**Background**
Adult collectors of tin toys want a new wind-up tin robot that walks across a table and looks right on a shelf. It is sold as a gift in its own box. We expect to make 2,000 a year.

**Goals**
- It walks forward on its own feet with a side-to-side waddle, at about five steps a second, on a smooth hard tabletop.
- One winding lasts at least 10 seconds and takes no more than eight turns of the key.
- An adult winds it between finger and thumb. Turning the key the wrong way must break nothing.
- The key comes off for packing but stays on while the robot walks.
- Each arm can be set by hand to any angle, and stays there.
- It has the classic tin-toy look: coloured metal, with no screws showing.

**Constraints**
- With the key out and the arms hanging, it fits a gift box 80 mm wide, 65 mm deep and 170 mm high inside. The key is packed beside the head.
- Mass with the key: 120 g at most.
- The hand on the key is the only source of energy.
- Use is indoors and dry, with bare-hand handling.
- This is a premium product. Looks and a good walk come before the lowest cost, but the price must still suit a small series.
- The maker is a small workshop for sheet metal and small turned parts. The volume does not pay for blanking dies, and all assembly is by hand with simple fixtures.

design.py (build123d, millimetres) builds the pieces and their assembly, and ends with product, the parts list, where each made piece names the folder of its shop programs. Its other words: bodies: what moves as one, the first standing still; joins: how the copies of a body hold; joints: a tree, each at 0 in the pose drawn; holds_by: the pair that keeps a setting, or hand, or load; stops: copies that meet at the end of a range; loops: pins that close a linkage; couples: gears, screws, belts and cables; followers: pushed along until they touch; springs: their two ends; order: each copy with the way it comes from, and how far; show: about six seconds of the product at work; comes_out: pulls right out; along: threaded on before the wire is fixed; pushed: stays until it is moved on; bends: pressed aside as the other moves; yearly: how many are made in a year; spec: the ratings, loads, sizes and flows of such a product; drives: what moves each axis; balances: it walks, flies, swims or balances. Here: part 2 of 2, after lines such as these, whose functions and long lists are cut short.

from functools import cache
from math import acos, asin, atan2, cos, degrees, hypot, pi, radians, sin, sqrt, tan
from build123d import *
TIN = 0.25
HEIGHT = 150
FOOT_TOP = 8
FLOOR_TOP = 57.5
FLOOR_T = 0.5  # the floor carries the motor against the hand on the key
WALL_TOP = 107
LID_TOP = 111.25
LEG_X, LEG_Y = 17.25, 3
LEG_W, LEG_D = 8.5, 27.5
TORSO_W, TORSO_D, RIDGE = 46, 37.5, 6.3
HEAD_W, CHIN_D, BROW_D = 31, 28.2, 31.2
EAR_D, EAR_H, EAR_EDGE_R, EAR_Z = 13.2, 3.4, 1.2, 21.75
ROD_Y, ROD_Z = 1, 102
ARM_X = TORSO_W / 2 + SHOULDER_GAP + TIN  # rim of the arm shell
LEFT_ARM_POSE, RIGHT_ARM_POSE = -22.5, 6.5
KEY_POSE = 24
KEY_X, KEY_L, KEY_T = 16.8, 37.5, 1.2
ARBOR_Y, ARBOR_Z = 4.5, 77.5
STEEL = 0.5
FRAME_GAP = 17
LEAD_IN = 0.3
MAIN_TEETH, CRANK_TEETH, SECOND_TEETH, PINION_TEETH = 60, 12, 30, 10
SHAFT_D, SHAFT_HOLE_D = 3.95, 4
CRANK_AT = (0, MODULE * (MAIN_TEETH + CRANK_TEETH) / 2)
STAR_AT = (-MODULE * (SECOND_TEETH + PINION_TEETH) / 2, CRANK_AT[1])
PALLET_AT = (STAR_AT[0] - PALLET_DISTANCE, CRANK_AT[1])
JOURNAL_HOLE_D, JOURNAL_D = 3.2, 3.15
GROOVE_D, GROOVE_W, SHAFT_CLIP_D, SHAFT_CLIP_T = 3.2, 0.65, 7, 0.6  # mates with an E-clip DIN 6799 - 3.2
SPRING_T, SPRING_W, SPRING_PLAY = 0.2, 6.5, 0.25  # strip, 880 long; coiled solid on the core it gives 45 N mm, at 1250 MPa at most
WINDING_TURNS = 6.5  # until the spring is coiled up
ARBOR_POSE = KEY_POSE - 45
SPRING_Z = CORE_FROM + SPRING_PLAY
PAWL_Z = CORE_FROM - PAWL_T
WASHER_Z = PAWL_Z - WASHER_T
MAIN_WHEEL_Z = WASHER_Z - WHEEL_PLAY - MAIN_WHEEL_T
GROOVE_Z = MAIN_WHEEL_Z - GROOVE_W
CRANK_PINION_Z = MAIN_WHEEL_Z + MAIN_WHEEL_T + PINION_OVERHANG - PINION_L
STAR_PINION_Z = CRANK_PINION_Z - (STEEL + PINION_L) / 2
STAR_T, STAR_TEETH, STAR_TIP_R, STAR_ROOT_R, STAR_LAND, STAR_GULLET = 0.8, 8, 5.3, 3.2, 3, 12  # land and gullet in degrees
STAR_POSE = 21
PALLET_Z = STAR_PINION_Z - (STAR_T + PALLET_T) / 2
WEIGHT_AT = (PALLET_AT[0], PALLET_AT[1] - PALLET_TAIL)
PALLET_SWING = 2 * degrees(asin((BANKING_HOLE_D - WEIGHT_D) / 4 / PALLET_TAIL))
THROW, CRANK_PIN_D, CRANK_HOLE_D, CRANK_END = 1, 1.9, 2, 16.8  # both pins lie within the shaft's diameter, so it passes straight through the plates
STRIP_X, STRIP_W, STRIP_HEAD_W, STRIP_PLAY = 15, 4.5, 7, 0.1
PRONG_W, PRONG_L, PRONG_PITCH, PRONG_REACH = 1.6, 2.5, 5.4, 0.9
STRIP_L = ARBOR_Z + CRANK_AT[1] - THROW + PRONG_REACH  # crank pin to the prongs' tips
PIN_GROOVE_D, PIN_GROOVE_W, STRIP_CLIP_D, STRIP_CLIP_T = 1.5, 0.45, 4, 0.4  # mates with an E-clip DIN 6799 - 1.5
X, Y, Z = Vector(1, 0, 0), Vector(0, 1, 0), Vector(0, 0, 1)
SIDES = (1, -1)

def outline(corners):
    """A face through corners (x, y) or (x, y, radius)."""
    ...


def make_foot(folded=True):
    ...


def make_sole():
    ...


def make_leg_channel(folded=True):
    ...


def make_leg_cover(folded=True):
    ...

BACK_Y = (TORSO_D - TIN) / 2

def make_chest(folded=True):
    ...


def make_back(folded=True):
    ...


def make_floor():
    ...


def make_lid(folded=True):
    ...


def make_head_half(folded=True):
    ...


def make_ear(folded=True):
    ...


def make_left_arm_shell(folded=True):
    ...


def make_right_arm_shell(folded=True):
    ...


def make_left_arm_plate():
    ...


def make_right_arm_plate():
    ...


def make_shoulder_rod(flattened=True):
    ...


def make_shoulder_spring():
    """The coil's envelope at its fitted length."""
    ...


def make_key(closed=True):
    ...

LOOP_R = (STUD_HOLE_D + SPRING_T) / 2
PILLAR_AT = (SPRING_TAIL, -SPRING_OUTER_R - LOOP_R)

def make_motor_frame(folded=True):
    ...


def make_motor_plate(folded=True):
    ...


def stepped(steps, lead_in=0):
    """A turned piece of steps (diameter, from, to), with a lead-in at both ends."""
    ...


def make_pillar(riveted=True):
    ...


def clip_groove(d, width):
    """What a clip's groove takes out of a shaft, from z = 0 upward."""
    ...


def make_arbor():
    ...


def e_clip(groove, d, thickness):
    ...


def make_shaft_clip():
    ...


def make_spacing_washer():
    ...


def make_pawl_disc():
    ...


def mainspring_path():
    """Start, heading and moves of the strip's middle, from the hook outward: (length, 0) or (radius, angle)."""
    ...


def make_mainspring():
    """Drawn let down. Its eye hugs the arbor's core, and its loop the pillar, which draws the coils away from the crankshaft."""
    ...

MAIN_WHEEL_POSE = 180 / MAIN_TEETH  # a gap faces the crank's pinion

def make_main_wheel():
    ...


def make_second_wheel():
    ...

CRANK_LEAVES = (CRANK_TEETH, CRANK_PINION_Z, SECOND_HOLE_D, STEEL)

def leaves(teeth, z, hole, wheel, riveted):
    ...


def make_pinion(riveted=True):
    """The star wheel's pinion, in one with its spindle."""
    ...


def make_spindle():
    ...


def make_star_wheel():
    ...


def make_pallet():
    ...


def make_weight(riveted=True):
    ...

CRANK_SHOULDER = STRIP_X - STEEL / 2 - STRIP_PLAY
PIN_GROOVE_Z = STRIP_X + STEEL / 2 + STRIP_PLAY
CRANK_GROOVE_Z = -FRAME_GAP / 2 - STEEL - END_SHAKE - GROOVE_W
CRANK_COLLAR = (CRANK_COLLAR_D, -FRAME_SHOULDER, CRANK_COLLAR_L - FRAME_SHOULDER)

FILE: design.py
def make_crankshaft(riveted=True):
    """Shaft, pinion and two opposed pins in one. The frame runs between its collar and a clip, each strip between its end face and a clip."""
    with BuildPart() as shaft:
        Cylinder(SHAFT_D / 2, 2 * CRANK_SHOULDER)
        add(stepped([CRANK_COLLAR]))
        add(leaves(*CRANK_LEAVES, riveted))
        add(Pos(Z=CRANK_GROOVE_Z) * clip_groove(GROOVE_D, GROOVE_W), mode=Mode.SUBTRACT)
        for side in SIDES:
            with BuildPart(mode=Mode.PRIVATE) as pin:
                add(stepped([(CRANK_PIN_D, CRANK_SHOULDER, CRANK_END)]))
                chamfer(pin.edges().sort_by(Axis.Z)[-1], LEAD_IN)
                add(Pos(Z=PIN_GROOVE_Z) * clip_groove(PIN_GROOVE_D, PIN_GROOVE_W), mode=Mode.SUBTRACT)
            add(Rot(Y=90 - side * 90) * Pos(THROW, 0) * pin.part)
    return shaft.part


def make_strip_clip():
    return e_clip(PIN_GROOVE_D, STRIP_CLIP_D, STRIP_CLIP_T)


GUIDE_AT = -CRANK_AT[1]  # the arbor is the strip's fulcrum
GUIDE_W = JOURNAL_D + 0.2
GUIDE_L = GUIDE_W + 2 * THROW + 1
STRIP_LEAN = degrees(atan2(THROW, -GUIDE_AT))


def strip_plan():
    head, fork = GUIDE_AT - GUIDE_L / 2 - 2, PRONG_L - STRIP_L
    edge = [(STRIP_HEAD_W / 2, STRIP_HEAD_W / 2, 3), (STRIP_HEAD_W / 2, head, 3), (STRIP_W / 2, head - 3, 3), (STRIP_W / 2, fork + 5, 3),
            ((PRONG_PITCH + PRONG_W) / 2, fork + 2, 3), ((PRONG_PITCH + PRONG_W) / 2, -STRIP_L, 0.7),
            ((PRONG_PITCH - PRONG_W) / 2, -STRIP_L, 0.7), ((PRONG_PITCH - PRONG_W) / 2, fork, 1)]
    with BuildSketch() as plan:
        add(outline(edge + [(-x, y, r) for x, y, r in edge[::-1]]))
        with Locations((0, GUIDE_AT)):
            SlotOverall(GUIDE_L, GUIDE_W, rotation=90, mode=Mode.SUBTRACT)
    return plan.sketch


def make_walking_strip():
    with BuildPart() as strip:
        extrude(strip_plan(), STEEL / 2, both=True)
        Hole(CRANK_HOLE_D / 2)
    return strip.part


# Places

def in_motor(at=(0, 0), z=0, turn=0):
    return Plane((0, ARBOR_Y, ARBOR_Z), x_dir=Y, z_dir=X).location * Location((*at, z), turn)


def at_leg(side, z, x=0):
    return Location((side * (LEG_X + x), LEG_Y, z), 90 - side * 90)


def at_shoulder(side, x, swing=0):
    return Plane((side * x, ROD_Y, ROD_Z), x_dir=Y * side, z_dir=X * side).location * Rot(Z=side * swing)


def crank_pin(side):
    return (CRANK_AT[0] + side * THROW, CRANK_AT[1])


def motor_point(at=(0, 0), z=0):
    return [z, ARBOR_Y + at[0], ARBOR_Z + at[1]]


if __name__ == "__main__":
    foot, sole, channel, cover = make_foot(), make_sole(), make_leg_channel(), make_leg_cover()
    head_half, ear, coil = make_head_half(), make_ear(), make_shoulder_spring()
    strip, strip_clip, shaft_clip = make_walking_strip(), make_strip_clip(), make_shaft_clip()
    assembly = Compound(children=[
        Location((0, 0, FLOOR_TOP - FLOOR_T)) * make_floor(),  # Floor-1
        Location((0, 0, FLOOR_TOP)) * make_chest(),  # Chest-1
        Location((0, BACK_Y, FLOOR_TOP)) * make_back(),  # Back-1
        Location((0, 0, WALL_TOP)) * make_lid(),  # Lid-1
        *[Location((0, 0, LID_TOP), turn) * head_half for turn in (0, 180)],  # Head half
        *[Plane((side * HEAD_W / 2, 0, LID_TOP + EAR_Z), x_dir=Y, z_dir=X * side).location * ear for side in SIDES],  # Ear
        *[at_leg(side, FOOT_TOP) * channel for side in SIDES],  # Leg channel
        *[at_leg(side, FOOT_TOP, -LEG_W / 2) * cover for side in SIDES],  # Leg cover
        *[at_leg(side, 0) * foot for side in SIDES],  # Foot
        *[at_leg(side, TIN) * sole for side in SIDES],  # Sole
        at_shoulder(1, 0) * make_shoulder_rod(),  # Shoulder rod-1
        *[at_shoulder(side, TORSO_W / 2) * coil for side in SIDES],  # Shoulder spring
        at_shoulder(1, ARM_X, LEFT_ARM_POSE) * make_left_arm_plate(),  # Left arm plate-1
        at_shoulder(1, ARM_X, LEFT_ARM_POSE) * make_left_arm_shell(),  # Left arm shell-1
        at_shoulder(-1, ARM_X, RIGHT_ARM_POSE) * make_right_arm_plate(),  # Right arm plate-1
        at_shoulder(-1, ARM_X, RIGHT_ARM_POSE) * make_right_arm_shell(),  # Right arm shell-1
        in_motor(z=KEY_X, turn=KEY_POSE - 90) * make_key(),  # Key-1
        in_motor(z=-FRAME_GAP / 2) * make_motor_frame(),  # Motor frame-1
        in_motor(z=FRAME_GAP / 2) * make_motor_plate(),  # Motor plate-1
        in_motor(PILLAR_AT, -FRAME_GAP / 2) * make_pillar(),  # Pillar-1
        in_motor(turn=ARBOR_POSE) * make_arbor(),  # Arbor-1
        in_motor(z=SPRING_Z) * make_mainspring(),  # Mainspring-1
        in_motor(z=PAWL_Z, turn=ARBOR_POSE) * make_pawl_disc(),  # Pawl disc-1
        in_motor(z=WASHER_Z) * make_spacing_washer(),  # Spacing washer-1
        in_motor(z=MAIN_WHEEL_Z, turn=MAIN_WHEEL_POSE) * make_main_wheel(),  # Main wheel-1
        in_motor(z=GROOVE_Z) * shaft_clip,  # Shaft clip-1
        in_motor(CRANK_AT) * make_crankshaft(),  # Crankshaft-1
        in_motor(CRANK_AT, CRANK_GROOVE_Z) * shaft_clip,  # Shaft clip-2
        in_motor(CRANK_AT, CRANK_PINION_Z - STEEL) * make_second_wheel(),  # Second wheel-1
        in_motor(STAR_AT, turn=180 / PINION_TEETH) * make_pinion(),  # Pinion-1
        in_motor(STAR_AT, STAR_PINION_Z - STAR_T, STAR_POSE) * make_star_wheel(),  # Star wheel-1
        in_motor(PALLET_AT) * make_spindle(),  # Spindle-1
        in_motor(PALLET_AT, PALLET_Z) * make_pallet(),  # Pallet-1
        in_motor(WEIGHT_AT, PALLET_Z) * Rot(X=180) * make_weight(),  # Weight-1
        *[in_motor(crank_pin(side), side * STRIP_X, -side * STRIP_LEAN) * strip for side in SIDES],  # Walking strip
        *[in_motor(crank_pin(side), side * (PIN_GROOVE_Z + PIN_GROOVE_W / 2) - STRIP_CLIP_T / 2) * strip_clip for side in SIDES],  # Strip clip
    ])


def made(name, material, finish, **words):
    return {name: {"folder": name.lower().replace(" ", "_"), "material": material, "finish": finish, **words}}


GREY, TEAL, RED = "#a5a3b4 paint", "#237583 paint", "#b0301f paint"
SHEET, BAR, RIVETING_BAR = "steel DC01", "free-cutting steel 11SMnPb30", "cold-heading steel C10C"
ACROSS = [1, 0, 0]
TABBED = [("Chest-1", "Floor-1"), ("Lid-1", "Chest-1"), ("Chest-1", "Back-1"), ("Back-1", "Floor-1"),
          ("Left arm shell-1", "Left arm plate-1"), ("Right arm shell-1", "Right arm plate-1"),
          ("Motor frame-1", "Motor plate-1"), ("Motor frame-1", "Floor-1"), ("Motor plate-1", "Floor-1")]
for n in (1, 2):
    TABBED += [(f"Head half-{n}", "Lid-1"), (f"Ear-{n}", "Head half-1"), (f"Ear-{n}", "Head half-2"),
               (f"Leg channel-{n}", f"Leg cover-{n}"), *[(f"Leg {part}-{n}", end) for part in ("channel", "cover") for end in ("Floor-1", f"Foot-{n}")]]


def put(copies, way, travel):
    return {"put": copies.split(", "), "from": list(way), "travel": travel}


def first(copies):
    return {"put": copies.split(", ")}


def hinge(name, on, moves, at, **words):
    return {"name": name, "type": "hinge", "on": on, "moves": moves, "at": at, "axis": ACROSS, **words}


product = {
    "name": "Wind-up tinplate walking robot",
    "yearly": 2000,
    "pieces": {
        **made("Floor", SHEET, TEAL), **made("Chest", SHEET, GREY, set=True), **made("Back", SHEET, GREY, set=True),
        **made("Lid", SHEET, GREY, set=True), **made("Head half", SHEET, GREY, set=True), **made("Ear", SHEET, RED, set=True),
        **made("Leg channel", SHEET, TEAL, set=True), **made("Leg cover", SHEET, TEAL, set=True),
        **made("Foot", SHEET, RED, set=True), **made("Sole", SHEET, "tin-plated steel"),
        **made("Shoulder rod", "steel C45", "nickel steel", set=True), **made("Shoulder spring", "spring steel", "steel"),
        **made("Left arm plate", SHEET, TEAL), **made("Left arm shell", SHEET, TEAL, set=True),
        **made("Right arm plate", SHEET, TEAL), **made("Right arm shell", SHEET, TEAL, set=True),
        **made("Key", SHEET, "zinc steel"),
        **made("Motor frame", SHEET, "zinc steel", set=True), **made("Motor plate", SHEET, "zinc steel", set=True),
        **made("Pillar", "brass C260", "brass", set=True),
        **made("Arbor", BAR, "nickel steel"), "Shaft clip": {"bought": "DIN6799 3.2"}, "Spacing washer": {"bought": "ISO7089 M5"},
        **made("Mainspring", "spring steel", "steel", flexible=True), **made("Pawl disc", "spring steel", "steel", flexible=True),
        **made("Main wheel", SHEET, "zinc steel"), **made("Second wheel", SHEET, "zinc steel"), **made("Star wheel", SHEET, "zinc steel"),
        **made("Pinion", RIVETING_BAR, "nickel steel", set=True), **made("Spindle", BAR, "nickel steel"),
        **made("Pallet", SHEET, "zinc steel"), **made("Weight", "brass C260", "brass", set=True),
        **made("Crankshaft", RIVETING_BAR, "nickel steel", set=True), "Strip clip": {"bought": "DIN6799 1.5"},
        **made("Walking strip", SHEET, "zinc steel"),
    },
    "bodies": {
        "shell": ["Floor-1"],
        "left arm": ["Left arm plate-1", "Left arm shell-1"],
        "right arm": ["Right arm plate-1", "Right arm shell-1"],
        "main wheel": ["Main wheel-1"],
        "arbor": ["Arbor-1", "Pawl disc-1", "Spacing washer-1", "Shaft clip-1"],
        "key": ["Key-1"],
        "crank": ["Crankshaft-1", "Second wheel-1", "Shaft clip-2", "Strip clip-1", "Strip clip-2"],
        "star wheel": ["Pinion-1", "Star wheel-1"],
        "pallet": ["Spindle-1", "Pallet-1", "Weight-1"],
        "left strip": ["Walking strip-1"],
        "right strip": ["Walking strip-2"],
    },
    "joins": [
        *[[a, b, "stake"] for a, b in TABBED],
        *[[f"Foot-{n}", f"Sole-{n}", "crimp"] for n in (1, 2)],
        ["Crankshaft-1", "Second wheel-1", "stake"], ["Pinion-1", "Star wheel-1", "stake"], ["Pillar-1", "Motor frame-1", "stake"],
        ["Pallet-1", "Spindle-1", "press"], ["Weight-1", "Pallet-1", "stake"],
    ],
    "joints": [
        hinge("left shoulder", "shell", "left arm", [ARM_X, ROD_Y, ROD_Z], after={"key": 25}, holds_by=["Shoulder spring-1", "Left arm plate-1"]),
        hinge("right shoulder", "shell", "right arm", [-ARM_X, ROD_Y, ROD_Z], holds_by=["Shoulder spring-2", "Right arm plate-1"]),
        hinge("run", "shell", "main wheel", motor_point(z=MAIN_WHEEL_Z)),
        hinge("wind", "main wheel", "arbor", motor_point(z=MAIN_WHEEL_Z), range=[-360 * WINDING_TURNS, 0]),
        {"name": "key", "type": "slide", "on": "arbor", "moves": "key", "at": motor_point(z=KEY_X), "axis": ACROSS, "range": [0, 25], "comes_out": True,
         "holds_by": ["Key-1", "Arbor-1"]},
        hinge("crank", "shell", "crank", motor_point(CRANK_AT)),
        hinge("star wheel", "shell", "star wheel", motor_point(STAR_AT)),
        hinge("pallet", "shell", "pallet", motor_point(PALLET_AT), range=[-PALLET_SWING, PALLET_SWING]),
        hinge("left strip", "crank", "left strip", motor_point(crank_pin(1), STRIP_X)),
        hinge("right strip", "crank", "right strip", motor_point(crank_pin(-1), -STRIP_X)),
    ],
    "stops": [{"joint": "pallet", "at": side * PALLET_SWING, "between": ["Weight-1", "Motor frame-1"]} for side in SIDES],
    "loops": [{"between": [body, "arbor"], "type": "slot", "at": motor_point(z=side * STRIP_X), "axis": ACROSS,
               "along": [0, -side * THROW, GUIDE_AT]} for side, body in zip(SIDES, ("left strip", "right strip"))],
    "couples": [
        {"follows": "crank", "drive": "run", "ratio": -MAIN_TEETH / CRANK_TEETH, "between": ["Crankshaft-1", "Main wheel-1"]},
        {"follows": "star wheel", "drive": "crank", "ratio": -SECOND_TEETH / PINION_TEETH, "between": ["Pinion-1", "Second wheel-1"]},
    ],
    "followers": [{"joint": "pallet", "between": ["Pallet-1", "Star wheel-1"], "pushed": True}],
    # The hand-wound mainspring is the only drive; there are no electrics. Torque in N m, half and fully wound; a mean 30 rpm gives five steps a second
    "drives": [{"joint": "run", "by": ["Mainspring-1", "Main wheel-1"], "rated": 0.025, "peak": 0.045, "speed": 180}],
    "springs": [{"copy": "Mainspring-1", "from": ["shell", motor_point((PILLAR_AT[0] + LOOP_R, PILLAR_AT[1]), SPRING_Z + SPRING_W / 2)],
                 "to": ["arbor", motor_point(tuple(mainspring_path()[0])[:2], SPRING_Z + SPRING_W / 2)]},
                *[{"copy": f"Shoulder spring-{n}", "from": ["shell", [side * TORSO_W / 2, ROD_Y, ROD_Z]], "to": [arm, [side * (ARM_X - TIN), ROD_Y, ROD_Z]]}
                  for n, side, arm in ((1, 1, "left arm"), (2, -1, "right arm"))]],
    "bends": [["Pawl disc-1", "Main wheel-1"]],
    "order": [
        {"group": "crank", "steps": [first("Crankshaft-1"), put("Second wheel-1", -X, 20)]},
        {"group": "star", "steps": [first("Pinion-1"), put("Star wheel-1", -X, 10)]},
        {"group": "pallet", "steps": [first("Pallet-1"), put("Weight-1", -X, 5), put("Spindle-1", X, 15)]},
        {"group": "arbor", "steps": [first("Arbor-1"), put("Pawl disc-1", -X, 30), put("Spacing washer-1", -X, 30), put("Main wheel-1", -X, 30),
                                     put("Shaft clip-1", -Y, 8)]},
        {"group": "motor", "steps": [
            first("Motor frame-1"), put("Pillar-1", X, 25), put("@star", X, 30), put("@pallet", X, 30), put("@crank", X, 35), put("Shaft clip-2", -Y, 6),
            put("@arbor", X, 45), put("Mainspring-1", X, 25), put("Motor plate-1", X, 20),
            put("Walking strip-1", X, 12), put("Walking strip-2", -X, 12),
            put("Strip clip-1", -Y, 6), put("Strip clip-2", -Y, 6)]},
        *[{"group": f"leg {n}", "steps": [first(f"Leg channel-{n}"), put(f"Leg cover-{n}", X * -side, 10), put(f"Foot-{n}", -Z, 10), put(f"Sole-{n}", -Z, 10)]}
          for n, side in enumerate(SIDES, 1)],
        {"group": "head", "steps": [first("Head half-1"), put("Head half-2", Y, 10), put("Ear-1", X, 10), put("Ear-2", -X, 10), put("Lid-1", -Z, 10)]},
        {"group": "torso", "steps": [first("Chest-1"), put("@head", Z, 10), put("Shoulder rod-1", X, 70), put("Back-1", Y, 10)]},
        first("Floor-1"), put("@leg 1", -Z, 10), put("@leg 2", -Z, 10), put("@motor", Z, 80),
        put("@torso", Z, 40),
        put("Shoulder spring-1", X, 12), put("Shoulder spring-2", -X, 12),
        put("Left arm plate-1", X, 10), put("Right arm plate-1", -X, 10), put("Left arm shell-1", X, 12), put("Right arm shell-1", -X, 12),
        put("Key-1", X, 25),
    ],
    "show": [
        {"move": {"wind": -1440}, "seconds": 2},
        {"move": {"run": 720}, "seconds": 4, "steady": True},
        {"move": {"left shoulder": -60, "right shoulder": -90}, "seconds": 1},
    ],
    "balances": True,
    "spec": {"size": [90, None, HEIGHT], "grams": 118},
}
